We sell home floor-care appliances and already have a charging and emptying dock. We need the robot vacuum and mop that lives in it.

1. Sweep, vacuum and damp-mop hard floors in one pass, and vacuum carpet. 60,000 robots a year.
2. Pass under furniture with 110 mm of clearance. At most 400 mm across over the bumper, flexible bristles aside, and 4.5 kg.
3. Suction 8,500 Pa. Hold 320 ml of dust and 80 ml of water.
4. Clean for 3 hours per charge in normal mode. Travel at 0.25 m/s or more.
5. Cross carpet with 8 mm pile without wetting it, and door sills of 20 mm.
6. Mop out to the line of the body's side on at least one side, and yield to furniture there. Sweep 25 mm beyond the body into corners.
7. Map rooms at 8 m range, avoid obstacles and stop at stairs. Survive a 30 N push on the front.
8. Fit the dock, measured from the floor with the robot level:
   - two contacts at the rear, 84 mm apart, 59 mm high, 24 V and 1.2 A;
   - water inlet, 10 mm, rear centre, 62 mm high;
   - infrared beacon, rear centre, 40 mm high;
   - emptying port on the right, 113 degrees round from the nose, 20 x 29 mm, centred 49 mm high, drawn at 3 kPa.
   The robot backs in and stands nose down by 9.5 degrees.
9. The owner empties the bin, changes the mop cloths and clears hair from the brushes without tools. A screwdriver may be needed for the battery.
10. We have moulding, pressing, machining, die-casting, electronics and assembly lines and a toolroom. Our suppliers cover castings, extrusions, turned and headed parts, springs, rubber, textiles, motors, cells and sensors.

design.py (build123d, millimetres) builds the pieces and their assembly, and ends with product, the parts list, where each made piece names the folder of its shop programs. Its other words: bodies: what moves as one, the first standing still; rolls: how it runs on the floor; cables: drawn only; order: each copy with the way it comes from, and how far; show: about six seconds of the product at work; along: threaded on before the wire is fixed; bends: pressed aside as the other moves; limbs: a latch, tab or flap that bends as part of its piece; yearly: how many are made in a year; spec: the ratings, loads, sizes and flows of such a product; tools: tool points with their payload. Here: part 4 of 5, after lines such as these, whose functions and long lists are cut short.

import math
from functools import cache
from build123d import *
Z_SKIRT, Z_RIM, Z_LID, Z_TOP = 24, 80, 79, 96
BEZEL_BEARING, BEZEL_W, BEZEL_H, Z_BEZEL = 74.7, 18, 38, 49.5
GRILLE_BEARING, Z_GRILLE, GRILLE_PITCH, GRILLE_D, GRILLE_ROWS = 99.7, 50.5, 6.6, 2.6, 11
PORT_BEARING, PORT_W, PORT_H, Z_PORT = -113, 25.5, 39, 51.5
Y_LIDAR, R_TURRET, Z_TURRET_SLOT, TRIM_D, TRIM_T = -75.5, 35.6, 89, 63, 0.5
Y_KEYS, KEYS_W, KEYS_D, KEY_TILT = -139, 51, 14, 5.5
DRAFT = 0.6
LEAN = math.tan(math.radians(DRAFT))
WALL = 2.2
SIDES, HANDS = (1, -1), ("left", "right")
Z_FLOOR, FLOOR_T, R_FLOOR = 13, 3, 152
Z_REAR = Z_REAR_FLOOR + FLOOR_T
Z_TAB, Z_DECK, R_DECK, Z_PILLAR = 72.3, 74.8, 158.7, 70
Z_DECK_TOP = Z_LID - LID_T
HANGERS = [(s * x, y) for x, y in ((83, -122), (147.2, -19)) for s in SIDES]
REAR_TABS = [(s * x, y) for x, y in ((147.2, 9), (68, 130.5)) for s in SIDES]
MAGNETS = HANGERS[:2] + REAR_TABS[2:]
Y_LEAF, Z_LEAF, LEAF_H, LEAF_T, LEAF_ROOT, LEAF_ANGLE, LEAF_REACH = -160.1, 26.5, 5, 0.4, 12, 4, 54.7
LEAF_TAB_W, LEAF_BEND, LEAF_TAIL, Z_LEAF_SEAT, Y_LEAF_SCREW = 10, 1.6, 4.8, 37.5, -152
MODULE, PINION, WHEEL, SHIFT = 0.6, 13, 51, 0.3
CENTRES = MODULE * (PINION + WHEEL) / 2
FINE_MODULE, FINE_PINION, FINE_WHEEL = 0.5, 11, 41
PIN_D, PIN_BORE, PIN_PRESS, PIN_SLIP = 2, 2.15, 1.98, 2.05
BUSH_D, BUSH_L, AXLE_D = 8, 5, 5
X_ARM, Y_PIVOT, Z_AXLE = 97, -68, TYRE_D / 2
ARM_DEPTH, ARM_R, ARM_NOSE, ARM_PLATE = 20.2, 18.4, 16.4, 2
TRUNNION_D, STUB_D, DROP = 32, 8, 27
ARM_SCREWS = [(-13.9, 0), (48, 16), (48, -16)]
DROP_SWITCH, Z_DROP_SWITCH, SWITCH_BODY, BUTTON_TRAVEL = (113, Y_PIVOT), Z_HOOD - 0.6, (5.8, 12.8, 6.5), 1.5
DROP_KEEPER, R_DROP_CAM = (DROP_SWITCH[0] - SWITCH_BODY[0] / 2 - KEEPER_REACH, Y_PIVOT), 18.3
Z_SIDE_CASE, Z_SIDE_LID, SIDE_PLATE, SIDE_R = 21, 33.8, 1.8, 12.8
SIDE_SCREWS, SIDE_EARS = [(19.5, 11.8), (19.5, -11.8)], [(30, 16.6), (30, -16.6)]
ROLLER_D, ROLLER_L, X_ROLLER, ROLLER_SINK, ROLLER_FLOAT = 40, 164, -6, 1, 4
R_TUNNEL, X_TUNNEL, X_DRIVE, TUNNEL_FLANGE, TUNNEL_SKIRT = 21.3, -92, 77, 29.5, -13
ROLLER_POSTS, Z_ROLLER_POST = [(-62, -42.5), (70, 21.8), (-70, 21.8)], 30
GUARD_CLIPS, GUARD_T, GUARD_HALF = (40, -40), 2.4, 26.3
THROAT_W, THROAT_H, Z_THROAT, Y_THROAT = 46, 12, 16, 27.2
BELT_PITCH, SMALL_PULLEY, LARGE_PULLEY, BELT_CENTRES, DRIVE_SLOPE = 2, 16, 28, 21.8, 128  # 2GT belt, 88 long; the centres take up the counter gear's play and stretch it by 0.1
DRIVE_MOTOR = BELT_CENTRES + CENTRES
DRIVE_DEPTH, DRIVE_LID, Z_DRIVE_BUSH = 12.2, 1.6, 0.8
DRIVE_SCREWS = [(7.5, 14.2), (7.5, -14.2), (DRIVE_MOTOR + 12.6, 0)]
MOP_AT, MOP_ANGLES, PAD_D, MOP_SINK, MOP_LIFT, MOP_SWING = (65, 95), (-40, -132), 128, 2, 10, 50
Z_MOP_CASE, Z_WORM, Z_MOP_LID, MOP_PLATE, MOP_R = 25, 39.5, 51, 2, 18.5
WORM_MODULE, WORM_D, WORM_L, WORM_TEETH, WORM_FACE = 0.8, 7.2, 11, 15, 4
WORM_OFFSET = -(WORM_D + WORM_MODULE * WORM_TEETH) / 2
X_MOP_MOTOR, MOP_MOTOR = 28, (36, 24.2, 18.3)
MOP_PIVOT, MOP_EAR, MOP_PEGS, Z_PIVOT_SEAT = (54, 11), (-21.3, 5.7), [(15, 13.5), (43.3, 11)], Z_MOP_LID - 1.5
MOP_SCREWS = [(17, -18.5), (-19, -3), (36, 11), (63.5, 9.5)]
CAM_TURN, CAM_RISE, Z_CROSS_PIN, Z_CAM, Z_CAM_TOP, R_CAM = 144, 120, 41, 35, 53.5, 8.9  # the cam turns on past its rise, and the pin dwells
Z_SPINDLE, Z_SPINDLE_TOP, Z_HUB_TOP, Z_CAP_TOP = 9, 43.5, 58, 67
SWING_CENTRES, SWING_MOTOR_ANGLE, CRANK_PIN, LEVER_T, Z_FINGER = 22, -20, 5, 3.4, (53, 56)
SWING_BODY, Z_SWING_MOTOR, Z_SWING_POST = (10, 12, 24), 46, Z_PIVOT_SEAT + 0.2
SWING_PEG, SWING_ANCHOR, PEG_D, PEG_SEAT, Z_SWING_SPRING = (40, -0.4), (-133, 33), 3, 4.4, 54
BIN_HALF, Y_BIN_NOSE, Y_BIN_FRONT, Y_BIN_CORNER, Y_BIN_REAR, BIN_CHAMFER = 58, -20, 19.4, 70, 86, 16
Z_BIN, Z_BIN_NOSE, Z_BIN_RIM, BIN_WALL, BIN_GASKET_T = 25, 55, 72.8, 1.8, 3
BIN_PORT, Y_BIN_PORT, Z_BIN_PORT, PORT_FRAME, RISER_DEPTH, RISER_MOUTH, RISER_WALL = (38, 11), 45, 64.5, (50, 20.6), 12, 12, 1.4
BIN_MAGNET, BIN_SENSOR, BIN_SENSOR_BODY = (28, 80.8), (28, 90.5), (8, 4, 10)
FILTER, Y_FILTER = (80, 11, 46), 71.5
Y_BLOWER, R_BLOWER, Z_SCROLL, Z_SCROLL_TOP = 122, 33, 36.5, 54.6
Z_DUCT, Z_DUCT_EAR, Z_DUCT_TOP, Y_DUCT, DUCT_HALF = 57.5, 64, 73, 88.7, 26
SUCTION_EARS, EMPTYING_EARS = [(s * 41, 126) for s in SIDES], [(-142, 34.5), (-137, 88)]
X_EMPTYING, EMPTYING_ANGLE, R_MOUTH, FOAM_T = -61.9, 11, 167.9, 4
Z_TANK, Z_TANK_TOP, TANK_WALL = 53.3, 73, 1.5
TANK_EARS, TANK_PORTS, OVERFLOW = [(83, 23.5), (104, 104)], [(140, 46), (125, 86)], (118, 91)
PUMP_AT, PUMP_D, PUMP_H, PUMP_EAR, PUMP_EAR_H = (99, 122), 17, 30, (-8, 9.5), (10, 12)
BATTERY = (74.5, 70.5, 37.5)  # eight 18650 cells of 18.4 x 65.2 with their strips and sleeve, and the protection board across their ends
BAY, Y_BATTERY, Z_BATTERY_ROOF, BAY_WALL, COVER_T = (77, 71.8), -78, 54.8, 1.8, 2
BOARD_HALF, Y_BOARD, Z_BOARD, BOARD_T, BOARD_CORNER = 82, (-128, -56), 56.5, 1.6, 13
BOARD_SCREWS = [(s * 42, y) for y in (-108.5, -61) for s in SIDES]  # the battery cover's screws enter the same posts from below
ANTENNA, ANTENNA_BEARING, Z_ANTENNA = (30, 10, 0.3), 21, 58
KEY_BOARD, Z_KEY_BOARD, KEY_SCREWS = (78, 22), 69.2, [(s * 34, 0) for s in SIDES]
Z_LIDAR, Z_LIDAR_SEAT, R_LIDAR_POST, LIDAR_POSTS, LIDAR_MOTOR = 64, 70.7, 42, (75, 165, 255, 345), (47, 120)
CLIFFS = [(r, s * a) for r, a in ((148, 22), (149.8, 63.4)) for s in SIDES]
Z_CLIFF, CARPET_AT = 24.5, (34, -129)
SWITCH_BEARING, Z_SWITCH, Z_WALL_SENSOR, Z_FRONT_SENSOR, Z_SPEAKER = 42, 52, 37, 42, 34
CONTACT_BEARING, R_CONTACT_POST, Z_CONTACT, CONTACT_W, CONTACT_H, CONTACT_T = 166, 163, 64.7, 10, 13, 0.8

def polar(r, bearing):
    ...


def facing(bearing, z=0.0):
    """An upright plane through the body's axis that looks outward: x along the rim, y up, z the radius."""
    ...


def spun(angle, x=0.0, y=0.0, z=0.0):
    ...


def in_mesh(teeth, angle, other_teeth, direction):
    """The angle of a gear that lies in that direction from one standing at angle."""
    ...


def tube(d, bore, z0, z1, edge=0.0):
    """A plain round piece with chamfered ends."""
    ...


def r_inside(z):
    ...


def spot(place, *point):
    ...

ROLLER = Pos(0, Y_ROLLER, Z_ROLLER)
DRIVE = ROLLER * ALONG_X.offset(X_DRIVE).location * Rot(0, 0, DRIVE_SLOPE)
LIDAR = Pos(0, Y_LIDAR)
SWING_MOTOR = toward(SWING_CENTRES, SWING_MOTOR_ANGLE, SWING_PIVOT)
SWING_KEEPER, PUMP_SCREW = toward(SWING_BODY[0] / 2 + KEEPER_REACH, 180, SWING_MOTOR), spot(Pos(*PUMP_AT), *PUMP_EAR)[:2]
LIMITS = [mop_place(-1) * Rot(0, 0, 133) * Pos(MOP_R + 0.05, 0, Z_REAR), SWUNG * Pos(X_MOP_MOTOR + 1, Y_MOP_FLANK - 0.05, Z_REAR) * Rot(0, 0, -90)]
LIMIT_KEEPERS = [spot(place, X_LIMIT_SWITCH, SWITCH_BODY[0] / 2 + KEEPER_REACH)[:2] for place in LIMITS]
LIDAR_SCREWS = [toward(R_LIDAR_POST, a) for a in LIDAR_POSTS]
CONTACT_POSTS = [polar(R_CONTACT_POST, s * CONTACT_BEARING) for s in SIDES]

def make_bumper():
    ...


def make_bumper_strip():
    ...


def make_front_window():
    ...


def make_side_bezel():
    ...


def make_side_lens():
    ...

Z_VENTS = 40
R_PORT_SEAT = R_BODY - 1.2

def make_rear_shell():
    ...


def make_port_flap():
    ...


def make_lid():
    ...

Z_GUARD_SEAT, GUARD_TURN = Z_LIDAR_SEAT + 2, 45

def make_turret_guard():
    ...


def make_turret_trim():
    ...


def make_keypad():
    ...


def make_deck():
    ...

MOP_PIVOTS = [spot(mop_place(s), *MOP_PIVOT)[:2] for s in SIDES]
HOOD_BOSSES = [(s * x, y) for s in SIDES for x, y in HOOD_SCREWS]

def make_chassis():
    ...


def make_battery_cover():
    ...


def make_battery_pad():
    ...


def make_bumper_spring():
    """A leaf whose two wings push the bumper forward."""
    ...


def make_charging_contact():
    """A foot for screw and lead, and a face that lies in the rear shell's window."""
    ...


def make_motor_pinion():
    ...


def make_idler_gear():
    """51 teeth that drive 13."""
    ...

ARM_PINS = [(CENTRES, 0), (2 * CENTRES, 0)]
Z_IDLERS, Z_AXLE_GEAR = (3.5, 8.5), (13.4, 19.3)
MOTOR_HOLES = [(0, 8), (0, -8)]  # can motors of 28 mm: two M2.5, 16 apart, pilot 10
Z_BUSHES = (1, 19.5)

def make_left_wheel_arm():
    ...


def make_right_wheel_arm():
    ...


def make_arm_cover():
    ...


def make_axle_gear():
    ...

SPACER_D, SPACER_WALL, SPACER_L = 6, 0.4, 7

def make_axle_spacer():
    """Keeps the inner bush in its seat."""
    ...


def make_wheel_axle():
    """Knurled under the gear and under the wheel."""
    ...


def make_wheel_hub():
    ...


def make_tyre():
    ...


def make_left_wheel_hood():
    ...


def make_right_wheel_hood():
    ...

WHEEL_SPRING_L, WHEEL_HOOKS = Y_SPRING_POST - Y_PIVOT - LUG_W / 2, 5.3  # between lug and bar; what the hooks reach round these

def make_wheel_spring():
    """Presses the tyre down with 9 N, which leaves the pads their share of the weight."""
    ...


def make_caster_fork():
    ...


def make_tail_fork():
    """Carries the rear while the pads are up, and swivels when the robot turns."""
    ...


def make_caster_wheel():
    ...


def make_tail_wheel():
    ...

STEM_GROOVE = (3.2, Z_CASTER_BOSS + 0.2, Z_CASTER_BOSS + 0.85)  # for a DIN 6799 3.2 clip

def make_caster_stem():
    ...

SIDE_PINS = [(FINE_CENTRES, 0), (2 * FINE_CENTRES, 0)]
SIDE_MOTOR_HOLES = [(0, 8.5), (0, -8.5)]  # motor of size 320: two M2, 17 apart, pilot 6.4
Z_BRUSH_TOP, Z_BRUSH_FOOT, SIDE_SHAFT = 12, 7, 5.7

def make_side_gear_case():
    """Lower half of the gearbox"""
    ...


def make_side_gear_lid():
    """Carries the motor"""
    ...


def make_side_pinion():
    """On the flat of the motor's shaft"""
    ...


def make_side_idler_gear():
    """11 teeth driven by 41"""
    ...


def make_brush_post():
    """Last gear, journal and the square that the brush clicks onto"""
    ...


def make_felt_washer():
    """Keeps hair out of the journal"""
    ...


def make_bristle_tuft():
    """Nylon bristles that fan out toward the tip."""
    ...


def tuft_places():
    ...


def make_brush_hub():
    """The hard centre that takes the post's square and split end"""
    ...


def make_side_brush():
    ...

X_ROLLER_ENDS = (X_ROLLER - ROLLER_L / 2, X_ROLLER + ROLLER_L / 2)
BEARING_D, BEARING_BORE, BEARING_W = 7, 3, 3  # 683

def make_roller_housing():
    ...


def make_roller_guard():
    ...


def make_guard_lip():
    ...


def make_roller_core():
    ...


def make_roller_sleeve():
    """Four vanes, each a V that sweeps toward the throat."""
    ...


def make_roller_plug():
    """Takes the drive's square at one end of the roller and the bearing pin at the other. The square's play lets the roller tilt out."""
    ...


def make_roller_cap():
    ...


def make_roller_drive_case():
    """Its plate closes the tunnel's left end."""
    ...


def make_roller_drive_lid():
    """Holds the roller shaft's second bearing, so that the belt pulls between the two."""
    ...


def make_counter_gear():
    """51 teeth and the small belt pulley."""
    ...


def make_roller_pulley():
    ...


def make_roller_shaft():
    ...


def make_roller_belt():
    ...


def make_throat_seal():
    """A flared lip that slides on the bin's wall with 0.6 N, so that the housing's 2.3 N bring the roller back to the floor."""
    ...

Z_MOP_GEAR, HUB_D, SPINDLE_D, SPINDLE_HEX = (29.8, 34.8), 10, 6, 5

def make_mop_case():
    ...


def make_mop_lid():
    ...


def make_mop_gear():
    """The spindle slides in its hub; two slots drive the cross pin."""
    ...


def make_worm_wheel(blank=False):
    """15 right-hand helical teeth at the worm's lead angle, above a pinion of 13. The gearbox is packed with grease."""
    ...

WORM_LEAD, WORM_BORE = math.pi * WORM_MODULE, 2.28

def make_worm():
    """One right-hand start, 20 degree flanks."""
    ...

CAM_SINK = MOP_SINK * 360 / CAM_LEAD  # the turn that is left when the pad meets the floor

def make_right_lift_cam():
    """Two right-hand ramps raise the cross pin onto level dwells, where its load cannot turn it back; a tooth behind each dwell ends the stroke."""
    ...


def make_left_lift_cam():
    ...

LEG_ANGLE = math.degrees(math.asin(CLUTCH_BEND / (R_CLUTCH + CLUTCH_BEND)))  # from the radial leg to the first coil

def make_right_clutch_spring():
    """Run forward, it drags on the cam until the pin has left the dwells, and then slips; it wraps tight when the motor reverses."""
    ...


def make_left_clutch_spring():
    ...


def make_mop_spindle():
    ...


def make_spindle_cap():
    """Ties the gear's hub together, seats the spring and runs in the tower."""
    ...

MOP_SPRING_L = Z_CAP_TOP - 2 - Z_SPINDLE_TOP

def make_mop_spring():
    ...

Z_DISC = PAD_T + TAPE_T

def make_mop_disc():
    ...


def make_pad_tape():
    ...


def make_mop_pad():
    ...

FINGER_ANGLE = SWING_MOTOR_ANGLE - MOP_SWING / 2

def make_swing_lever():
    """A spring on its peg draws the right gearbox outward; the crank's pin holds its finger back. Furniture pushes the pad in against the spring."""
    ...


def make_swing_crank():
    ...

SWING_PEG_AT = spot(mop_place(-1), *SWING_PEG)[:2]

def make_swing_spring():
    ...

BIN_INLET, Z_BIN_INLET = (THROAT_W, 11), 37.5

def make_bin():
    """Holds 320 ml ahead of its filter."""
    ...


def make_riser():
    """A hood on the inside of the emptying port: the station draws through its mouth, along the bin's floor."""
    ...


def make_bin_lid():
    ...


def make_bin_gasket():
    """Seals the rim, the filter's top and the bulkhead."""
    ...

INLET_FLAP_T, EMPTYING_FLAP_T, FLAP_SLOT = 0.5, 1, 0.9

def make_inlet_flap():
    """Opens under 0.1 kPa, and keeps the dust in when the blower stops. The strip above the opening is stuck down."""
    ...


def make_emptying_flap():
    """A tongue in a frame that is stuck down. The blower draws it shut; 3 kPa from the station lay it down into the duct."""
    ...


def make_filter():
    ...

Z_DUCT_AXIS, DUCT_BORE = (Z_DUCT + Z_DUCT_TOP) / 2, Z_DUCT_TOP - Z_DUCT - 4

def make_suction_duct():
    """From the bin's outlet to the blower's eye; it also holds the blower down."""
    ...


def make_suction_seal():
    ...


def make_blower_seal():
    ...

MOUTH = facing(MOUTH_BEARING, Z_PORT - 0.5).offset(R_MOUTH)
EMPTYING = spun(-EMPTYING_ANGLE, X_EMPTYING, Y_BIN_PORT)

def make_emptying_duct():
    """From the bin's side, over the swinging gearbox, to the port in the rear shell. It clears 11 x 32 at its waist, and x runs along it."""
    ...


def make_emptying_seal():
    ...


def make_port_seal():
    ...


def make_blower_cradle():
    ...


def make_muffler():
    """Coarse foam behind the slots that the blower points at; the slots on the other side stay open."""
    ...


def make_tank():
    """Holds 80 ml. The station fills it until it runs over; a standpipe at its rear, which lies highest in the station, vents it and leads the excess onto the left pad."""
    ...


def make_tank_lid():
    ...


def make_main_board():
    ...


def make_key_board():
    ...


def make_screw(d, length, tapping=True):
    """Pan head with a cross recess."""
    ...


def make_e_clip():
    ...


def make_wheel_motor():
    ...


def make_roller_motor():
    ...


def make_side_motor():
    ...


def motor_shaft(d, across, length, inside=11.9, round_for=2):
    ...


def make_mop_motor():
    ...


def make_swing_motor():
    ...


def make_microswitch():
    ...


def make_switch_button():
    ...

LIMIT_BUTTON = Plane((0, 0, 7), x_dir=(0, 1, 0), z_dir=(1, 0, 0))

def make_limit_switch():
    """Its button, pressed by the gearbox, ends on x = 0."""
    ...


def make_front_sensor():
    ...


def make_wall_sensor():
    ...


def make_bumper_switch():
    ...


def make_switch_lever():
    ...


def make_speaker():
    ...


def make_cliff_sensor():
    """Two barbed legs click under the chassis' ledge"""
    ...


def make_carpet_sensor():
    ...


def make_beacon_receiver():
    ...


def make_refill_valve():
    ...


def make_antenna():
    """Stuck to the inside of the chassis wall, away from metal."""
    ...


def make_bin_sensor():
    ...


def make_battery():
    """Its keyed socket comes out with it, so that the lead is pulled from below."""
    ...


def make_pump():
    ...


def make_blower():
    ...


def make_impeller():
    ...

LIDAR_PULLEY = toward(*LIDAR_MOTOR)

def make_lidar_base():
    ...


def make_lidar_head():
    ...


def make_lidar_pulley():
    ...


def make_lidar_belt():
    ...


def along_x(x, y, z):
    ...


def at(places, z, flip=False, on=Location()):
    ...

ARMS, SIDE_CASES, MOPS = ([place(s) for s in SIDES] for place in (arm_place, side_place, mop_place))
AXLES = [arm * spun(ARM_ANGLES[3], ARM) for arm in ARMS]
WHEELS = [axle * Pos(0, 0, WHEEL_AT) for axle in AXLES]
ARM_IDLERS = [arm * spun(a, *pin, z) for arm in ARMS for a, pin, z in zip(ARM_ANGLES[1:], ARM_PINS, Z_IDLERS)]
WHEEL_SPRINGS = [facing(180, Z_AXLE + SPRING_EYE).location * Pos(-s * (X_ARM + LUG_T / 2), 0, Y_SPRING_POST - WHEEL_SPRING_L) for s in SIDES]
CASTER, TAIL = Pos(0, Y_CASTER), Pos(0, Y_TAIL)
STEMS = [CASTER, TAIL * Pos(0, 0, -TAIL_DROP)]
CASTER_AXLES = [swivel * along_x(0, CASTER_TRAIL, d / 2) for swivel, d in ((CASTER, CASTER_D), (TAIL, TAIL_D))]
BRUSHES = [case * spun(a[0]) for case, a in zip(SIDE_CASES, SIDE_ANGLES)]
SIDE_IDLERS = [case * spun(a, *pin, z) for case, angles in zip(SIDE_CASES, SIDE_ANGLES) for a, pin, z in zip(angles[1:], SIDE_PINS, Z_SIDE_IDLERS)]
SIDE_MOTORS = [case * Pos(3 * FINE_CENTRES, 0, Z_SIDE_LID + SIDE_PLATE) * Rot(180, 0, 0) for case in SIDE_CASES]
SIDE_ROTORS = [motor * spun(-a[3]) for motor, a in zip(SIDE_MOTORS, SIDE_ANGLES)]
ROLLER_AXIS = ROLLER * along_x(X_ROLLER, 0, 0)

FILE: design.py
ROLLER_BEARINGS = [ROLLER * along_x(X_ROLLER_ENDS[0] - BEARING_W - 0.3, 0, 0), DRIVE * Pos(0, 0, DRIVE_DEPTH)]
COUNTER, ROLLER_MOTOR = DRIVE * Pos(BELT_CENTRES, 0), DRIVE * Pos(DRIVE_MOTOR, 0)
ROLLER_ROTOR = ROLLER_MOTOR * spun(in_mesh(WHEEL, 0, PINION, 0))

SPINDLES = [mop * spun(in_mesh(PINION, -90, WHEEL, 180)) for mop in MOPS]
WORM_WHEELS = [mop * spun(-90, CENTRES) for mop in MOPS]
MOP_MOTORS = [mop * Plane((X_MOP_MOTOR, WORM_OFFSET, Z_WORM), x_dir=(0, 1, 0), z_dir=(-1, 0, 0)).location for mop in MOPS]
WORM_SEAT = X_MOP_MOTOR - CENTRES - WORM_L / 2
WORMS = [motor * spun(-180 * WORM_L / WORM_LEAD, z=WORM_SEAT) for motor in MOP_MOTORS]
SWING_DRIVE = Pos(*SWING_MOTOR, Z_SWING_MOTOR)
SWING_CRANK = Pos(*SWING_MOTOR) * spun(FINGER_ANGLE - 90)
SWING_SPRING = Plane((*SWING_PEG_AT, Z_SWING_SPRING), z_dir=Vector(SWING_ANCHOR) - Vector(SWING_PEG_AT)).offset(PEG_SEAT / 2).location

BLOWER = Pos(0, Y_BLOWER)
INLET_FLAP = facing(180, Z_BIN_INLET).offset(Y_BIN_FRONT + BIN_WALL + (Z_BIN_RIM - Z_BIN_INLET) * LEAN).location * Rot(-DRAFT, 0, 0)
EMPTYING_FLAP = facing(-90, Z_BIN_PORT).offset(BIN_HALF - (Z_BIN_RIM - Z_BIN_PORT) * LEAN).location * Pos(-Y_BIN_PORT, 0) * Rot(DRAFT, 0, 0)
CONTACTS = [spun(s * CONTACT_BEARING, *post, Z_CONTACT) for s, post in zip(SIDES, CONTACT_POSTS)]
CLIFF_SENSORS = [spun(bearing, *polar(r, bearing)) for r, bearing in CLIFFS]
DROP_SWITCHES = at([(s * DROP_SWITCH[0], DROP_SWITCH[1]) for s in SIDES], Z_DROP_SWITCH)
DROP_BUTTONS = [place * Pos(0, 0, Z_AXLE + R_DROP_CAM - BUTTON_TRAVEL - Z_DROP_SWITCH) for place in DROP_SWITCHES]
LIMIT_BUTTONS = [place * LIMIT_BUTTON.offset(-i * BUTTON_TRAVEL).location for i, place in enumerate(LIMITS)]
KEEPERS = [*at([(s * DROP_KEEPER[0], DROP_KEEPER[1]) for s in SIDES], Z_DROP_SWITCH + SWITCH_BODY[2]), *at(LIMIT_KEEPERS, Z_REAR + SWITCH_BODY[1]), *at([SWING_KEEPER], Z_SWING_MOTOR)]
LEVER_PLACES = [spun(SWITCH_BEARING), spun(-SWITCH_BEARING, z=2 * Z_SWITCH + 8) * Rot(0, 180, 0)]  # both tips point away from the nose

BATTERY_PADS = [Plane((s * BATTERY[0] / 2, Y_BATTERY, Z_FLOOR + COVER_T + BATTERY[2] / 2), x_dir=(0, 1, 0), z_dir=(s, 0, 0)).location for s in SIDES]
MUFFLER = facing(-168, Z_VENTS).offset(r_inside(Z_VENTS) - 0.6 - FOAM_T).location
WASHER_T = 0.8
POST_WASHERS = at(ROLLER_POSTS, Z_ROLLER_POST) + at(MOP_PIVOTS[:1], Z_PIVOT_SEAT) + at(MOP_PIVOTS[1:], Z_SWING_POST)

if __name__ == "__main__":
    screw, small_screw, motor_screw = make_screw(2.9, 9.5), make_screw(2.2, 6.5), make_screw(2.5, 6, False)
    long_pin, short_pin = tube(PIN_D, 0, 0, 20, 0.2), tube(PIN_D, 0, 0, 14, 0.2)
    bush, washer, keeper = tube(BUSH_D, AXLE_D + 0.04, 0, BUSH_L, 0.3), tube(9, 3.2, 0, WASHER_T), tube(8, 2.7, 0, WASHER_T)
    caster_stem, e_clip, axle_spacer, battery_pad = make_caster_stem(), make_e_clip(), make_axle_spacer(), make_battery_pad()
    motor_pinion, can_shaft = make_motor_pinion(), motor_shaft(2.3, 2, 8)
    side_bezel, side_lens, wall_sensor = make_side_bezel(), make_side_lens(), make_wall_sensor()
    bumper_switch, switch_lever, limit_switch, microswitch = make_bumper_switch(), make_switch_lever(), make_limit_switch(), make_microswitch()
    button, cliff_sensor, contact, magnet = make_switch_button(), make_cliff_sensor(), make_charging_contact(), tube(5, 0, 0, 3)
    arm_cover, wheel_motor, idler_gear, axle_gear = make_arm_cover(), make_wheel_motor(), make_idler_gear(), make_axle_gear()
    wheel_axle, wheel_hub, tyre, wheel_spring = make_wheel_axle(), make_wheel_hub(), make_tyre(), make_wheel_spring()
    side_case, side_lid, side_motor, side_shaft = make_side_gear_case(), make_side_gear_lid(), make_side_motor(), motor_shaft(2, 1.7, 5.7)
    side_pinion, side_idler, brush_post, side_brush = make_side_pinion(), make_side_idler_gear(), make_brush_post(), make_side_brush()
    brush_hub, tuft, felt_washer, roller_plug = make_brush_hub(), make_bristle_tuft(), make_felt_washer(), make_roller_plug()
    mop_case, mop_lid, mop_motor, mop_shaft = make_mop_case(), make_mop_lid(), make_mop_motor(), motor_shaft(2.3, 2.3, WORM_SEAT + WORM_L)
    worm, worm_wheel, mop_gear, spindle, spindle_cap = make_worm(), make_worm_wheel(), make_mop_gear(), make_mop_spindle(), make_spindle_cap()
    mop_spring, lip_seal = make_mop_spring(), tube(10, SPINDLE_D - 0.1, 0, MOP_PLATE)
    mop_disc, disc_magnet, pad_tape, mop_pad = make_mop_disc(), tube(6, 0, 0, 3), make_pad_tape(), make_mop_pad()

    assembly = Compound(children=[
        Location() * make_chassis(),  # Chassis-1
        Location() * make_deck(),  # Deck-1
        *[place * screw for place in at(HANGERS + REAR_TABS, Z_PILLAR + 2.1)],  # Deck screw
        Location() * make_lid(),  # Lid-1
        *[place * magnet for place in at(MAGNETS, Z_DECK_TOP + 0.55 - 3)],  # Lid magnet
        Location() * make_rear_shell(),  # Rear shell-1
        facing(PORT_BEARING, Z_PORT).offset(R_PORT_SEAT).location * make_port_flap(),  # Port flap-1
        Location() * make_bumper(),  # Bumper-1
        Location() * make_bumper_strip(),  # Bumper strip-1
        Location() * make_front_window(),  # Front window-1
        *[spun(s * BEZEL_BEARING) * side_bezel for s in SIDES],  # Side bezel
        *[spun(s * BEZEL_BEARING) * side_lens for s in SIDES],  # Side lens
        Location() * make_bumper_spring(),  # Bumper spring-1
        Pos(0, Y_LEAF_SCREW, Z_LEAF_SEAT + LEAF_T) * screw,  # Spring screw-1
        LIDAR * spun(GUARD_TURN) * make_turret_guard(),  # Turret guard-1
        LIDAR * Pos(0, 0, Z_TOP - TRIM_T) * make_turret_trim(),  # Turret trim-1
        Location() * make_keypad(),  # Keypad-1

        ARMS[0] * make_left_wheel_arm(),  # Left wheel arm-1
        ARMS[1] * make_right_wheel_arm(),  # Right wheel arm-1
        *[arm * arm_cover for arm in ARMS],  # Arm cover
        *[place * small_screw for arm in ARMS for place in at(ARM_SCREWS, ARM_DEPTH + ARM_PLATE, on=arm)],  # Arm screw
        *[arm * wheel_motor for arm in ARMS],  # Wheel motor
        *[arm * can_shaft for arm in ARMS],  # Wheel motor shaft
        *[place * motor_screw for place in [*at(MOTOR_HOLES, ARM_PLATE, on=ARMS[0]), *at(MOTOR_HOLES, ARM_PLATE, on=ARMS[1]), *at(MOTOR_HOLES, WALL, on=ROLLER_MOTOR)]],  # Motor screw
        *[place * Pos(0, 0, z) * motor_pinion for place, z in ((ARMS[0], 2.7), (ARMS[1], 2.7), (ROLLER_ROTOR, 2.2))],  # Motor pinion
        *[place * long_pin for arm in ARMS for place in at(ARM_PINS, 1, on=arm)],  # Idler pin
        *[place * idler_gear for place in ARM_IDLERS],  # Idler gear
        *[place * bush for place in [*(axle * Pos(0, 0, z) for axle in AXLES for z in Z_BUSHES), DRIVE * Pos(0, 0, Z_DRIVE_BUSH)]],  # Bush
        *[axle * Pos(0, 0, Z_AXLE_GEAR[0] - SPACER_L - 0.2) * axle_spacer for axle in AXLES],  # Axle spacer
        *[axle * axle_gear for axle in AXLES],  # Axle gear
        *[axle * wheel_axle for axle in AXLES],  # Wheel axle
        *[wheel * wheel_hub for wheel in WHEELS],  # Wheel hub
        *[wheel * tyre for wheel in WHEELS],  # Tyre
        Location() * make_left_wheel_hood(),  # Left wheel hood-1
        Location() * make_right_wheel_hood(),  # Right wheel hood-1
        *[place * screw for place in at(HOOD_BOSSES, Z_AXLE + WALL)],  # Hood screw
        *[place * wheel_spring for place in WHEEL_SPRINGS],  # Wheel spring
        *[place * microswitch for place in DROP_SWITCHES],  # Drop switch
        *[place * button for place in DROP_BUTTONS],  # Drop button
        *[place * keeper for place in KEEPERS],  # Keeper washer
        *[place * Pos(0, 0, WASHER_T) * small_screw for place in KEEPERS],  # Keeper screw

        CASTER * make_caster_fork(),  # Caster fork-1
        TAIL * make_tail_fork(),  # Tail fork-1
        *[stem * caster_stem for stem in STEMS],  # Caster stem
        *[stem * Pos(0, 0, STEM_GROOVE[1]) * e_clip for stem in STEMS],  # Caster clip
        CASTER_AXLES[0] * make_caster_wheel(),  # Caster wheel-1
        CASTER_AXLES[1] * make_tail_wheel(),  # Tail wheel-1
        *[axle * Pos(0, 0, -10) * tube(3, 0, 0, 20, 0.3) for axle in CASTER_AXLES],  # Caster pin

        *[case * side_case for case in SIDE_CASES],  # Side gear case
        *[case * side_lid for case in SIDE_CASES],  # Side gear lid
        *[place * small_screw for case in SIDE_CASES for place in at(SIDE_SCREWS, Z_SIDE_LID + SIDE_PLATE, on=case) + at(SIDE_EARS, Z_SIDE_CASE + SIDE_PLATE, on=case)],  # Side gear screw
        *[motor * side_motor for motor in SIDE_MOTORS],  # Side motor
        *[rotor * side_shaft for rotor in SIDE_ROTORS],  # Side motor shaft
        *[place * make_screw(2, 4, False) for motor in SIDE_MOTORS for place in at(SIDE_MOTOR_HOLES, SIDE_PLATE, on=motor)],  # Side motor screw
        *[rotor * Pos(0, 0, 2.1) * side_pinion for rotor in SIDE_ROTORS],  # Side pinion
        *[place * short_pin for case in SIDE_CASES for place in at([(0, 0), *SIDE_PINS], Z_SIDE_CASE - 0.3, on=case)],  # Side gear pin
        *[place * side_idler for place in SIDE_IDLERS],  # Side idler gear
        *[brush * brush_post for brush in BRUSHES],  # Brush post
        *[brush * Pos(0, 0, Z_BRUSH_TOP) * felt_washer for brush in BRUSHES],  # Felt washer
        *[brush * brush_hub for brush in BRUSHES],  # Brush hub
        *[brush * side_brush for brush in BRUSHES],  # Side brush
        *[brush * place * tuft for brush in BRUSHES for place in tuft_places()],  # Bristle tuft

        ROLLER * make_roller_housing(),  # Roller housing-1
        ROLLER * make_roller_guard(),  # Roller guard-1
        ROLLER * Pos(X_ROLLER, 18, TUNNEL_SKIRT - GUARD_T) * make_guard_lip(),  # Guard lip-1
        ROLLER * facing(180, Z_THROAT).offset(Y_THROAT - 0.17).location * make_throat_seal(),  # Throat seal-1
        *[place * washer for place in POST_WASHERS],  # Post washer
        *[place * Pos(0, 0, WASHER_T) * screw for place in POST_WASHERS],  # Post screw
        ROLLER_AXIS * make_roller_core(),  # Roller core-1
        ROLLER_AXIS * make_roller_sleeve(),  # Roller sleeve-1
        *[ROLLER_AXIS * Rot(turned, 0, 0) * Pos(0, 0, -ROLLER_L / 2) * roller_plug for turned in (180, 0)],  # Roller plug
        ROLLER * make_roller_cap(),  # Roller cap-1
        *[place * tube(BEARING_D, 4.4, 0, BEARING_W, 0.3) for place in ROLLER_BEARINGS],  # Bearing outer ring
        *[place * tube(4.3, BEARING_BORE, 0, BEARING_W) for place in ROLLER_BEARINGS],  # Bearing inner ring
        ROLLER_BEARINGS[0] * tube(BEARING_BORE, 0, 0, 16, 0.3),  # Roller pin-1
        DRIVE * make_roller_drive_case(),  # Roller drive case-1
        DRIVE * make_roller_drive_lid(),  # Roller drive lid-1
        *[place * small_screw for place in at(DRIVE_SCREWS, DRIVE_DEPTH + DRIVE_LID, on=DRIVE)],  # Drive screw
        ROLLER_MOTOR * make_roller_motor(),  # Roller motor-1
        ROLLER_ROTOR * can_shaft,  # Roller motor shaft-1
        COUNTER * short_pin,  # Counter pin-1
        COUNTER * make_counter_gear(),  # Counter gear-1
        DRIVE * make_roller_belt(),  # Roller belt-1
        DRIVE * make_roller_pulley(),  # Roller pulley-1
        DRIVE * spun(-DRIVE_SLOPE) * make_roller_shaft(),  # Roller shaft-1

        *[mop * mop_case for mop in MOPS],  # Mop case
        *[mop * mop_lid for mop in MOPS],  # Mop lid
        *[place * make_screw(2.2, 19) for place in at(MOP_SCREWS, Z_MOP_LID, on=MOPS[0]) + at(MOP_SCREWS[:2], Z_MOP_LID, on=MOPS[1])],  # Mop screw
        *[place * make_screw(2.2, 22) for place in at(MOP_SCREWS[2:], Z_MOP_LID + LEVER_T, on=MOPS[1])],  # Lever screw
        *[motor * mop_motor for motor in MOP_MOTORS],  # Mop motor
        *[motor * mop_shaft for motor in MOP_MOTORS],  # Mop motor shaft
        *[place * worm for place in WORMS],  # Worm
        *[place * Pos(0, 0, Z_MOP_CASE + 1) * long_pin for place in WORM_WHEELS],  # Worm wheel pin
        *[place * worm_wheel for place in WORM_WHEELS],  # Worm wheel
        *[place * mop_gear for place in SPINDLES],  # Mop gear
        SPINDLES[0] * spun(CAM_SINK) * make_left_lift_cam(),  # Left lift cam-1
        SPINDLES[1] * spun(-CAM_SINK) * make_right_lift_cam(),  # Right lift cam-1
        MOPS[0] * spun(180 - LEG_ANGLE) * make_left_clutch_spring(),  # Left clutch spring-1
        MOPS[1] * spun(180 + LEG_ANGLE) * make_right_clutch_spring(),  # Right clutch spring-1
        *[place * spindle for place in SPINDLES],  # Mop spindle
        *[place * along_x(-7, 0, Z_CROSS_PIN) * short_pin for place in SPINDLES],  # Cross pin
        *[place * Pos(0, 0, Z_SPINDLE_TOP) * mop_spring for place in SPINDLES],  # Mop spring
        *[place * spindle_cap for place in SPINDLES],  # Spindle cap
        *[mop * Pos(0, 0, Z_MOP_CASE) * lip_seal for mop in MOPS],  # Lip seal
        *[place * mop_disc for place in SPINDLES],  # Mop disc
        *[place * Pos(0, 0, Z_DISC) * disc_magnet for place in SPINDLES],  # Disc magnet
        *[place * pad_tape for place in SPINDLES],  # Pad tape
        *[place * mop_pad for place in SPINDLES],  # Mop pad
        MOPS[1] * make_swing_lever(),  # Swing lever-1
        SWING_DRIVE * make_swing_motor(),  # Swing motor-1
        SWING_CRANK * Pos(0, 0, Z_SWING_MOTOR) * motor_shaft(3, 2.5, 6.5, 7.9, 1),  # Swing motor shaft-1
        SWING_CRANK * make_swing_crank(),  # Swing crank-1
        SWING_SPRING * make_swing_spring(),  # Swing spring-1
        *[place * limit_switch for place in LIMITS],  # Limit switch
        *[place * button for place in LIMIT_BUTTONS],  # Limit button

        Location() * make_bin(),  # Bin-1
        Location() * make_bin_lid(),  # Bin lid-1
        Pos(0, 0, Z_DECK - BIN_GASKET_T) * make_bin_gasket(),  # Bin gasket-1
        Pos(0, Y_FILTER, Z_BIN + BIN_WALL) * make_filter(),  # Filter-1
        INLET_FLAP * make_inlet_flap(),  # Inlet flap-1
        EMPTYING_FLAP * make_emptying_flap(),  # Emptying flap-1
        EMPTYING_FLAP * make_riser(),  # Riser-1
        Pos(*BIN_MAGNET, Z_BIN + BIN_WALL) * magnet,  # Bin magnet-1
        Location() * make_suction_duct(),  # Suction duct-1
        facing(180, Z_DUCT_AXIS).offset(Y_DUCT - FOAM_T).location * make_suction_seal(),  # Suction seal-1
        BLOWER * Pos(0, 0, Z_DUCT - FOAM_T) * make_blower_seal(),  # Blower seal-1
        EMPTYING * make_emptying_duct(),  # Emptying duct-1
        EMPTYING_FLAP * Pos(0, 0, EMPTYING_FLAP_T) * make_emptying_seal(),  # Emptying seal-1
        MOUTH.location * make_port_seal(),  # Port seal-1
        *[place * screw for place in at(SUCTION_EARS + EMPTYING_EARS, Z_DUCT_EAR + WALL)],  # Duct screw
        BLOWER * make_blower_cradle(),  # Blower cradle-1
        BLOWER * make_blower(),  # Blower-1
        BLOWER * make_impeller(),  # Impeller-1
        MUFFLER * make_muffler(),  # Muffler-1
        Location() * make_tank(),  # Tank-1
        Location() * make_tank_lid(),  # Tank lid-1
        *[place * screw for place in at(TANK_EARS, Z_TANK_TOP - 2)],  # Tank screw
        Pos(*PUMP_AT, Z_REAR) * make_pump(),  # Pump-1
        Pos(*PUMP_SCREW, Z_REAR + PUMP_EAR_H[1]) * small_screw,  # Pump screw-1
        Location() * make_refill_valve(),  # Refill valve-1

        Pos(0, Y_BATTERY, Z_FLOOR + COVER_T) * make_battery(),  # Battery-1
        *[place * battery_pad for place in BATTERY_PADS],  # Battery pad
        Location() * make_battery_cover(),  # Battery cover-1
        *[place * screw for place in at(BOARD_SCREWS, Z_FLOOR, True)],  # Cover screw
        Pos(0, 0, Z_BOARD) * make_main_board(),  # Main board-1
        *[place * screw for place in at(BOARD_SCREWS, Z_BOARD + BOARD_T)],  # Board screw
        Pos(0, Y_KEYS, Z_KEY_BOARD) * make_key_board(),  # Key board-1
        *[place * small_screw for place in at(KEY_SCREWS, Z_KEY_BOARD, True, Pos(0, Y_KEYS))],  # Key screw
        *[place * contact for place in CONTACTS],  # Charging contact
        *[place * Pos(0, 0, CONTACT_T) * screw for place in CONTACTS],  # Contact screw
        LIDAR * make_lidar_base(),  # Lidar base-1
        LIDAR * make_lidar_head(),  # Lidar head-1
        LIDAR * Pos(*LIDAR_PULLEY) * make_lidar_pulley(),  # Lidar pulley-1
        LIDAR * make_lidar_belt(),  # Lidar belt-1
        *[place * make_screw(2.5, 10, False) for place in at(LIDAR_SCREWS, Z_GUARD_SEAT + 2, on=LIDAR)],  # Lidar screw
        Location() * make_front_sensor(),  # Front sensor-1
        *[spun(s * BEZEL_BEARING) * wall_sensor for s in SIDES],  # Wall sensor
        *[spun(s * SWITCH_BEARING) * bumper_switch for s in SIDES],  # Bumper switch
        *[place * switch_lever for place in LEVER_PLACES],  # Switch lever
        *[place * cliff_sensor for place in CLIFF_SENSORS],  # Cliff sensor
        Pos(*CARPET_AT) * make_carpet_sensor(),  # Carpet sensor-1
        Pos(*BIN_SENSOR, Z_REAR) * make_bin_sensor(),  # Bin sensor-1
        Location() * make_beacon_receiver(),  # Beacon receiver-1
        spun(ANTENNA_BEARING) * make_antenna(),  # Antenna-1
        spun(-GRILLE_BEARING) * make_speaker(),  # Speaker-1
    ])


# ======== Product

def made(finish, material, *names, **words):
    return {name: {"folder": name.lower().replace(" ", "_"), "material": material, "finish": finish, **words} for name in names}


def bought(label, finish, material, grams, **words):
    return {"bought": label, "finish": finish, "material": material, "grams": grams, **words}

def standard(label, *names):
    return {name: {"bought": label} for name in names}


def tapped(d, pitch, holes, z0, z1):
    return [{"male": False, "d": d, "pitch": pitch, "from": [x, y, z0], "to": [x, y, z1]} for x, y in holes]


def one(*names):
    return [f"{name}-1" for name in names]


def copies(name, *numbers):
    return [f"{name}-{k}" for k in numbers]


def share(name, side, each=1):
    """The copies that belong to one side: 0 is the left, 1 the right."""
    return copies(name, *range(side * each + 1, (side + 1) * each + 1))


def shares(side, *names):
    return [f"{name}-{side + 1}" for name in names]


def heading(place, way=(0, 0, 1)):
    return [round(b - a, 6) for a, b in zip(spot(place, 0, 0, 0), spot(place, *way))]


def hinge(name, on, place, z=0.0, axis=None, **words):
    return {"name": name, "type": "hinge", "on": on, "moves": name, "at": list(spot(place, 0, 0, z)), "axis": axis or heading(place), **words}


def slide(name, on, point, axis, travel, back=0, **words):
    return {"name": name, "type": "slide", "on": on, "moves": name, "at": list(point), "axis": axis, "range": [-back, travel], **words}


def couple(follows, drive, ratio, follower, driver):
    return {"follows": follows, "drive": drive, "ratio": ratio, "between": [follower, driver]}


def drive(joint, by, rated, peak, rpm, **words):
    return {"joint": joint, "by": by, "rated": rated, "peak": peak, "speed": 6 * rpm, **words}


UP, DOWN, LEFT, RIGHT, FRONT, BACK = [0, 0, 1], [0, 0, -1], [1, 0, 0], [-1, 0, 0], [0, -1, 0], [0, 1, 0]


def put(what, way=None, travel=90, **words):
    return {"put": [what] if isinstance(what, str) else what, **({"from": way, "travel": travel} if way else {}), **words}


def group(name, *steps):
    return {"group": name, "steps": list(steps)}


WHITE, BLACK, GREY, NATURAL, SMOKED = "#f3f4f6 plastic", "#1d1e21 plastic", "#85888d plastic", "#ece8dc plastic", "#08090c plastic"
WHEEL_MOTOR, ROLLER_MOTOR_NAME = "DC motor 365, 14.4 V 5 W, with Hall encoder", "DC motor 28 x 36, 14.4 V 15 W"
SIDE_MOTOR, MOP_MOTOR_NAME, SWING_MOTOR_NAME = "DC motor 320, 14.4 V 2 W", "DC motor 280 flat, 14.4 V 8 W", "gear motor N20 298:1, 12 V 1 W"
BLOWER_NAME, LIDAR_NAME = "brushless motor 14.4 V 50 W 42000 rpm with driver and centrifugal fan, 8500 Pa", "lidar scanner with its DC motor, 360 degrees, 8 m, 5 V 1.5 W"
BUMPER_SWITCH = "lever switch 5 V 0.1 A in a wall clip, trips at 1.5 mm"
DROP_SWITCH_NAME, LIMIT_SWITCH_NAME = (f"{kind} detector switch 5 V 0.1 A, trips at 0.7 mm of 2.2 mm travel" for kind in ("plunger", "upright"))

PIECES = {
    **made(WHITE, "ABS", "Deck", "Rear shell", "Bumper", "Bumper strip", "Turret guard"),
    **made(WHITE, "PC", "Lid"),
    **made("#d9dbdf plastic", "ABS", "Side bezel"),
    **made(SMOKED, "PC", "Front window", "Side lens"),
    **made("#dfe1e5 rubber", "silicone", "Keypad"),
    **made("#dfe1e5 rubber", "rubber EPDM", "Port flap"),
    **made("#2a2b2e rubber", "rubber EPDM", "Inlet flap", "Emptying flap", "Guard lip", "Throat seal"),
    **made("aluminium", "aluminium 5052-H32", "Turret trim"),
    **made(BLACK, "PC-ABS V0", "Chassis", "Battery cover"),
    **made(BLACK, "PA6-GF30", "Left wheel arm", "Right wheel arm", "Arm cover", "Side gear case", "Side gear lid", "Mop case", "Mop lid", "Swing lever"),
    **made(BLACK, "ABS", "Left wheel hood", "Right wheel hood", "Roller housing", "Roller guard", "Roller drive case", "Roller drive lid", "Suction duct", "Emptying duct"),
    **made(GREY, "ABS", "Wheel hub", "Roller core", "Roller plug", "Roller cap", "Mop disc", "Bin lid"),
    **made("clear", "PC", "Bin", "Riser"),
    **made(BLACK, "PP", "Brush hub"),
    **made(NATURAL, "PP", "Tank", "Tank lid"),
    **made(NATURAL, "acetal (POM)", "Idler gear", "Side idler gear", "Counter gear", "Worm wheel", "Left lift cam", "Right lift cam", "Spindle cap", "Swing crank"),
    **made(BLACK, "acetal (POM)", "Caster wheel", "Tail wheel", "Roller pulley"),
    **made("#d9d2b8 plastic", "PA6", "Motor pinion", "Side pinion", "Axle gear", "Brush post", "Mop gear"),
    **made(BLACK, "PA6", "Caster fork", "Tail fork"),
    **made("#2a2b2e rubber", "TPE", "Tyre", "Side brush", "Blower cradle"),
    **made("#d9772b rubber", "TPE", "Roller sleeve"),
    **made("#303134 foam", "foam", "Suction seal", "Blower seal", "Emptying seal", "Port seal", "Bin gasket", "Muffler", "Battery pad"),
    **made("#e9e6df felt", "felt", "Felt washer"),
    **made("#c4c7cc fabric", "fabric", "Mop pad"),
    **made("stainless steel", "stainless spring steel 301", "Bumper spring", flexible=True),
    **made("nickel", "brass C260", "Charging contact"),
    **made("brass", "brass C360", "Worm"),
    **made("brass", "brass C260", "Axle spacer"),
    **made("zinc steel", "cold-heading steel C10C", "Wheel axle", "Caster stem", "Roller shaft"),
    **made("stainless steel", "stainless steel 430", "Mop spindle"),
    **made("stainless steel", "stainless steel 304", "Wheel spring", "Mop spring", "Swing spring"),
    **made("stainless steel", "stainless steel 304", "Left clutch spring", "Right clutch spring", flexible=True),
    **made("green", "FR4", "Main board", "Key board"),
    **standard("TAPPING 2.9x9.5", "Deck screw", "Hood screw", "Post screw", "Duct screw", "Tank screw", "Cover screw", "Contact screw", "Spring screw", "Board screw"),
    **standard("TAPPING 2.2x6.5", "Arm screw", "Side gear screw", "Drive screw", "Key screw", "Keeper screw", "Pump screw"),
    **standard("TAPPING 2.2x19", "Mop screw"), **standard("TAPPING 2.2x22", "Lever screw"),
    **standard("ISO7045 M2.5x6", "Motor screw"), **standard("ISO7045 M2.5x10", "Lidar screw"), **standard("ISO7045 M2x4", "Side motor screw"),  # pre-coated with threadlocker
    **standard("ISO2338 2x20", "Idler pin", "Worm wheel pin"), **standard("ISO2338 2x14", "Side gear pin", "Counter pin", "Cross pin"),
    **standard("DIN6799 3.2", "Caster clip"), **standard("BEARING 683", "Bearing outer ring", "Bearing inner ring"),
    **standard("MAGNET 5x3", "Lid magnet", "Bin magnet"), **standard("MAGNET 6x3", "Disc magnet"),
    "Caster pin": bought("pin 3 x 20, knurled at one end", "stainless steel", "stainless steel", 1.1),
    "Roller pin": bought("pin 3 x 16, knurled at one end", "stainless steel", "stainless steel", 0.9),
    "Keeper washer": bought("wide washer DIN 9021 M2.5", "zinc steel", "steel", 0.28),
    "Post washer": bought("wide washer ISO 7093 M3", "zinc steel", "steel", 0.35),
    "Bush": bought("sintered bronze bush 5 x 8 x 5, oiled", "bronze", "sintered bronze", 1.1),
    "Lip seal": bought("rotary lip seal 6 x 10 x 2", "black rubber", "rubber NBR", 0.2),
    "Roller belt": bought("timing belt 2GT 88 x 4", "black rubber", "rubber", 0.5),
    "Bristle tuft": bought("tuft of nylon bristles 0.2 x 25", "#8d9096 plastic", "nylon bristles", 0.1, flexible=True),
    "Pad tape": bought("self-adhesive hook tape, die cut", "#2a2b2e fabric", "fabric", 3),
    "Filter": bought("pleated H11 filter 80 x 46 x 11", "white paper", "paper", 12),
    "Wheel motor": bought(WHEEL_MOTOR, "zinc steel", "steel", 72, threads=tapped(2.5, 0.45, MOTOR_HOLES, 0, -4.5)),
    "Wheel motor shaft": bought(WHEEL_MOTOR, "steel", "steel", 0.65),
    "Roller motor": bought(ROLLER_MOTOR_NAME, "zinc steel", "steel", 86, threads=tapped(2.5, 0.45, MOTOR_HOLES, 0, -4.5)),
    "Roller motor shaft": bought(ROLLER_MOTOR_NAME, "steel", "steel", 0.65),
    "Side motor": bought(SIDE_MOTOR, "zinc steel", "steel", 30, threads=tapped(2, 0.4, SIDE_MOTOR_HOLES, 0, -4.5)),
    "Side motor shaft": bought(SIDE_MOTOR, "steel", "steel", 0.45),
    "Mop motor": bought(MOP_MOTOR_NAME, "zinc steel", "steel", 52), "Mop motor shaft": bought(MOP_MOTOR_NAME, "steel", "steel", 0.85),
    "Swing motor": bought(SWING_MOTOR_NAME, "brass", "steel", 9), "Swing motor shaft": bought(SWING_MOTOR_NAME, "steel", "steel", 1),
    "Blower": bought(BLOWER_NAME, BLACK, "PBT", 165), "Impeller": bought(BLOWER_NAME, GREY, "PBT", 15),
    "Lidar base": bought(LIDAR_NAME, BLACK, "PC", 105, threads=tapped(2.5, 0.45, LIDAR_SCREWS, Z_LIDAR_SEAT, Z_LIDAR)),
    "Lidar head": bought(LIDAR_NAME, SMOKED, "PC", 55), "Lidar pulley": bought(LIDAR_NAME, NATURAL, "acetal (POM)", 2),
    "Lidar belt": bought("elastic drive belt 1.3 square x 185 inside", "black rubber", "rubber", 0.4),
    "Battery": bought("Li-ion battery pack 4S2P 18650, 14.4 V 6800 mAh, with protection and thermistor", "#2f62b3 plastic", "PVC", 420),
    "Pump": bought("micro diaphragm water pump 5 V 1 W", GREY, "PP", 22),
    "Refill valve": bought("water check valve 10 mm, for tube 2.5 x 4", GREY, "PP", 2),
    "Front sensor": bought("obstacle sensor module, line laser and infrared, 3.3 V 0.4 W", SMOKED, "PC", 14),
    "Wall sensor": bought("time-of-flight wall sensor 3.3 V 0.1 W", SMOKED, "PC", 4),
    "Cliff sensor": bought("infrared cliff sensor 3.3 V 0.05 W", SMOKED, "PC", 2.5),
    "Carpet sensor": bought("ultrasonic carpet sensor 300 kHz, 3.3 V 0.1 W, in a rubber sleeve", GREY, "rubber", 3),
    "Beacon receiver": bought("infrared beacon receiver 38 kHz, 3.3 V", SMOKED, "PC", 1.5),
    "Bin sensor": bought("Hall switch 3.3 V 3 mT, potted, with its lead", BLACK, "PA6", 0.6),
    "Antenna": bought("self-adhesive flex antenna 2.4 GHz 30 x 10, with 1.13 coaxial lead and U.FL plug", BLACK, "polyimide", 0.2, flexible=True),
    "Speaker": bought("speaker box 8 ohm 1.5 W", BLACK, "ABS", 12),
    "Bumper switch": bought(BUMPER_SWITCH, BLACK, "PA6", 2), "Switch lever": bought(BUMPER_SWITCH, "stainless steel", "stainless steel", 0.1, flexible=True),
    "Drop switch": bought(DROP_SWITCH_NAME, BLACK, "PA6", 0.6), "Drop button": bought(DROP_SWITCH_NAME, WHITE, "acetal (POM)", 0.02),
    "Limit switch": bought(LIMIT_SWITCH_NAME, BLACK, "PA6", 0.7), "Limit button": bought(LIMIT_SWITCH_NAME, WHITE, "acetal (POM)", 0.02),
}

FINE_RATIO, RATIO = FINE_WHEEL / FINE_PINION, WHEEL / PINION


def wheel_module(i):
    hand, out, inward = HANDS[i], [SIDES[i], 0, 0], [-SIDES[i], 0, 0]
    arm, hood = one(f"{hand.title()} wheel arm", f"{hand.title()} wheel hood")
    cover, motor, rotor, motor_pinion, gear, axle, hub, tyre, spring, switch, button = shares(
        i, "Arm cover", "Wheel motor", "Wheel motor shaft", "Motor pinion", "Axle gear", "Wheel axle", "Wheel hub", "Tyre", "Wheel spring", "Drop switch", "Drop button")
    spacer, keeper, keeper_screw = shares(i, "Axle spacer", "Keeper washer", "Keeper screw")
    idlers, bushes, pins = share("Idler gear", i, 2), share("Bush", i, 2), share("Idler pin", i, 2)
    swing, wheel, first, second, spin, drop = (f"{hand} {name}" for name in ("suspension", "wheel", "first idler", "second idler", "wheel rotor", "drop button"))
    return {
        "bodies": {swing: [arm, cover, motor, *bushes, *pins, *share("Arm screw", i, 3), *share("Motor screw", i, 2)], wheel: [gear, axle, spacer, hub, tyre],
                   first: idlers[:1], second: idlers[1:], spin: [rotor, motor_pinion], drop: [button]},
        "joins": [[bushes[0], arm, "press"], [bushes[1], cover, "press"], [motor_pinion, rotor, "press"], [gear, axle, "press"],
                  [hub, axle, "press"], [tyre, hub, "overmould"], *([pin, arm, "press"] for pin in pins)],
        "joints": [hinge(swing, "frame", ARMS[i], ARM_DEPTH / 2, RIGHT, range=[0, DROP], lifted=True),
                   hinge(wheel, swing, AXLES[i], ARM_DEPTH / 2, LEFT), hinge(second, swing, ARM_IDLERS[2 * i + 1], 5, LEFT),
                   hinge(first, swing, ARM_IDLERS[2 * i], 5, LEFT), hinge(spin, swing, ARMS[i], 0, LEFT), slide(drop, "frame", spot(DROP_SWITCHES[i], 0, 0, 2), UP, BUTTON_TRAVEL)],
        "followers": [{"joint": drop, "between": [button, arm], "toward": -1}],
        "stops": [{"joint": swing, "at": angle, "between": [arm, hood]} for angle in (0, DROP)],
        "couples": [couple(second, wheel, -RATIO, idlers[1], gear), couple(first, second, -RATIO, *idlers), couple(spin, first, -RATIO, motor_pinion, idlers[0])],
        "springs": [{"copy": spring, "from": [swing, list(spot(WHEEL_SPRINGS[i], 0, 0, 0))], "to": ["frame", list(spot(WHEEL_SPRINGS[i], 0, 0, WHEEL_SPRING_L))]}],
        "drives": [drive(wheel, [motor, rotor], 0.33, 0.6, 82)],  # the driver's current limit sets the peak
        "aside": [group(f"{hand} axle", put(axle), put(gear, inward, 25), put(spacer, inward, 15)), group(f"{hand} cover", put(cover), put(bushes[1], inward, 10)),
                  group(f"{hand} tyre", put(hub), put(tyre, in_place="poured")),  # injected round the hub
                  group(f"{hand} wheel module", put(arm), put([bushes[0], *pins], out, 30), put([motor, rotor], inward, 20),
                        put(share("Motor screw", i, 2), out, 30), put(motor_pinion, out, 25),
                        put(idlers[0], out, 25), put(idlers[1], out, 25), put(f"@{hand} axle", out, 30), put(f"@{hand} cover", out, 30),
                        put(share("Arm screw", i, 3), out, 20), put(f"@{hand} tyre", out, 25))],
        "order": [put(f"@{hand} wheel module", UP), put(hood, UP), put(share("Hood screw", i, 3), UP), put([switch, button], UP), put(keeper, UP), put(keeper_screw, UP), put(spring, UP)],
    }


def side_module(i):
    hand = HANDS[i]
    case, lid, motor, rotor, side_pinion, post, felt, hub, brush = shares(i, "Side gear case", "Side gear lid", "Side motor",
        "Side motor shaft", "Side pinion", "Brush post", "Felt washer", "Brush hub", "Side brush")
    pins, idlers, screws, tufts = share("Side gear pin", i, 3), share("Side idler gear", i, 2), share("Side gear screw", i, 4), share("Bristle tuft", i, 3)
    sweep_, last, first, spin = (f"{hand} {name}" for name in ("brush", "brush second idler", "brush first idler", "brush rotor"))
    return {
        "bodies": {sweep_: [post, felt, hub, brush, *tufts], last: idlers[:1], first: idlers[1:], spin: [rotor, side_pinion]},
        "joins": [[side_pinion, rotor, "press"], [hub, post, "snap"], *([brush, insert, "overmould"] for insert in (hub, *tufts)), *([pin, case, "press"] for pin in pins[1:])],
        "joints": [hinge(sweep_, "frame", BRUSHES[i], Z_SIDE_CASE), hinge(last, "frame", SIDE_IDLERS[2 * i], 3),
                   hinge(first, "frame", SIDE_IDLERS[2 * i + 1], 3), hinge(spin, "frame", SIDE_ROTORS[i], 0, UP)],
        "couples": [couple(last, sweep_, -FINE_RATIO, idlers[0], post), couple(first, last, -FINE_RATIO, idlers[1], idlers[0]),
                    couple(spin, first, -FINE_RATIO, side_pinion, idlers[1])],
        "drives": [drive(sweep_, [motor, rotor], 0.05, 0.2, 160)],
        "aside": [group(f"{hand} side motor", put(lid), put([motor, rotor], UP, 15), put(share("Side motor screw", i, 2), DOWN, 25), put(side_pinion, DOWN, 25)),
                  group(f"{hand} side gearbox", put(case), put(post, UP, 35), put(pins, UP, 20), put(idlers[0], UP, 15),
                        put(idlers[1], UP, 15), put(f"@{hand} side motor", UP, 25), put(screws[:2], UP, 30)),
                  group(f"{hand} side brush", put([hub, *tufts]), put(brush, in_place="poured"))],  # injected round hub and tufts
        "order": [put(f"@{hand} side gearbox", UP), put(screws[2:], UP)],
        "last": [put(felt, DOWN, 15), put(f"@{hand} side brush", DOWN, 15)],
    }


def mop_module(i):
    """Run in reverse, the clutch spring holds the cam, and the motor drives the cross pin up the ramps. At the top the controller sees the current rise to its reverse limit, 0.27 N m, and stops it; the pin then rests on the cam's level dwells, which hold the pad up without power."""
    hand, carrier = HANDS[i], ("frame", "mop swing")[i]
    case, lid, motor, rotor, worm, pin, wheel, gear, spindle, cross_pin, spring, cap, seal, disc, magnet, tape, cloth = shares(
        i, "Mop case", "Mop lid", "Mop motor", "Mop motor shaft", "Worm", "Worm wheel pin", "Worm wheel", "Mop gear", "Mop spindle",
        "Cross pin", "Mop spring", "Spindle cap", "Lip seal", "Mop disc", "Disc magnet", "Pad tape", "Mop pad")
    cam, clutch = one(f"{hand.title()} lift cam", f"{hand.title()} clutch spring")
    screws = (copies("Mop screw", 1, 2, 3, 4), copies("Mop screw", 5, 6) + copies("Lever screw", 1, 2))[i]
    spin, lift, ramp, idler, motor_spin = (f"{hand} {name}" for name in ("mop", "mop lift", "lift cam", "worm wheel", "mop rotor"))
    return {
        "bodies": {**({carrier: [case, lid, motor, pin, clutch, seal, "Swing lever-1", *screws]} if i else {}), spin: [gear, cap],
                   lift: [spindle, cross_pin, disc, magnet, tape, cloth], ramp: [cam], idler: [wheel], motor_spin: [rotor, worm]},
        "joins": [[seal, case, "press"], [pin, case, "press"], [worm, rotor, "press"], [cap, gear, "press"], [cross_pin, spindle, "press"],
                  [magnet, disc, "glue"], [magnet, spindle, "magnet"], [tape, disc, "glue"], [cloth, tape, "sew"]],  # the cloth's loops hang on the tape's hooks, and peel off
        "joints": [hinge(spin, carrier, MOPS[i], Z_CAM), slide(lift, spin, spot(MOPS[i], 0, 0, Z_CAM), UP, MOP_LIFT, MOP_SINK, lifted=True),
                   hinge(ramp, spin, MOPS[i], Z_WORM, [0, 0, SIDES[i]], range=[-CAM_SINK, CAM_TURN - CAM_SINK], lifted=True, holds_by=[clutch, cam]),
                   hinge(idler, carrier, WORM_WHEELS[i], Z_CAM), hinge(motor_spin, carrier, MOP_MOTORS[i])],
        "couples": [couple(idler, spin, -RATIO, wheel, gear), couple(motor_spin, idler, WORM_TEETH, worm, wheel)],
        "followers": [{"joint": lift, "between": [cross_pin, cam], "toward": -1}],
        "springs": [{"copy": spring, "from": [lift, list(spot(MOPS[i], 0, 0, Z_SPINDLE_TOP))], "to": [spin, list(spot(MOPS[i], 0, 0, Z_SPINDLE_TOP + MOP_SPRING_L))]}],
        "drives": [drive(spin, [motor, rotor], 0.2, 0.45, 180)],
        "aside": [group(f"{hand} spindle", put(spindle), put(cross_pin, heading(SPINDLES[i], LEFT), 15)),
                  group(f"{hand} worm", put([motor, rotor]), put(worm, heading(MOP_MOTORS[i]), 15)), group(f"{hand} cam", put(cam), put(clutch, UP, 15)),
                  group(f"{hand} mop gearbox", put(case), put(seal, DOWN, 8), put(pin, UP, 20), put(gear, UP, 20), put(wheel, UP, 30),
                        put(f"@{hand} cam", UP, 30), put(f"@{hand} spindle", UP, 55), put(spring, UP, 20), put(cap, UP, 20),
                        put(f"@{hand} worm", path=[heading(MOPS[i], (0.5, 0, 5.5)), [0, 0, 40]]), put(lid, UP, 35), *([put("Swing lever-1", UP, 25)] if i else []), put(screws, UP, 40)),
                  group(f"{hand} mop pad", put(disc), put(magnet, DOWN, 12), put(tape, DOWN, 10), put(cloth, DOWN, 10))],
        "order": [put(f"@{hand} mop gearbox", UP), put(f"Post washer-{4 + i}", UP), put(f"Post screw-{4 + i}", UP)],
        "last": [put(f"@{hand} mop pad", DOWN, 20)],
    }
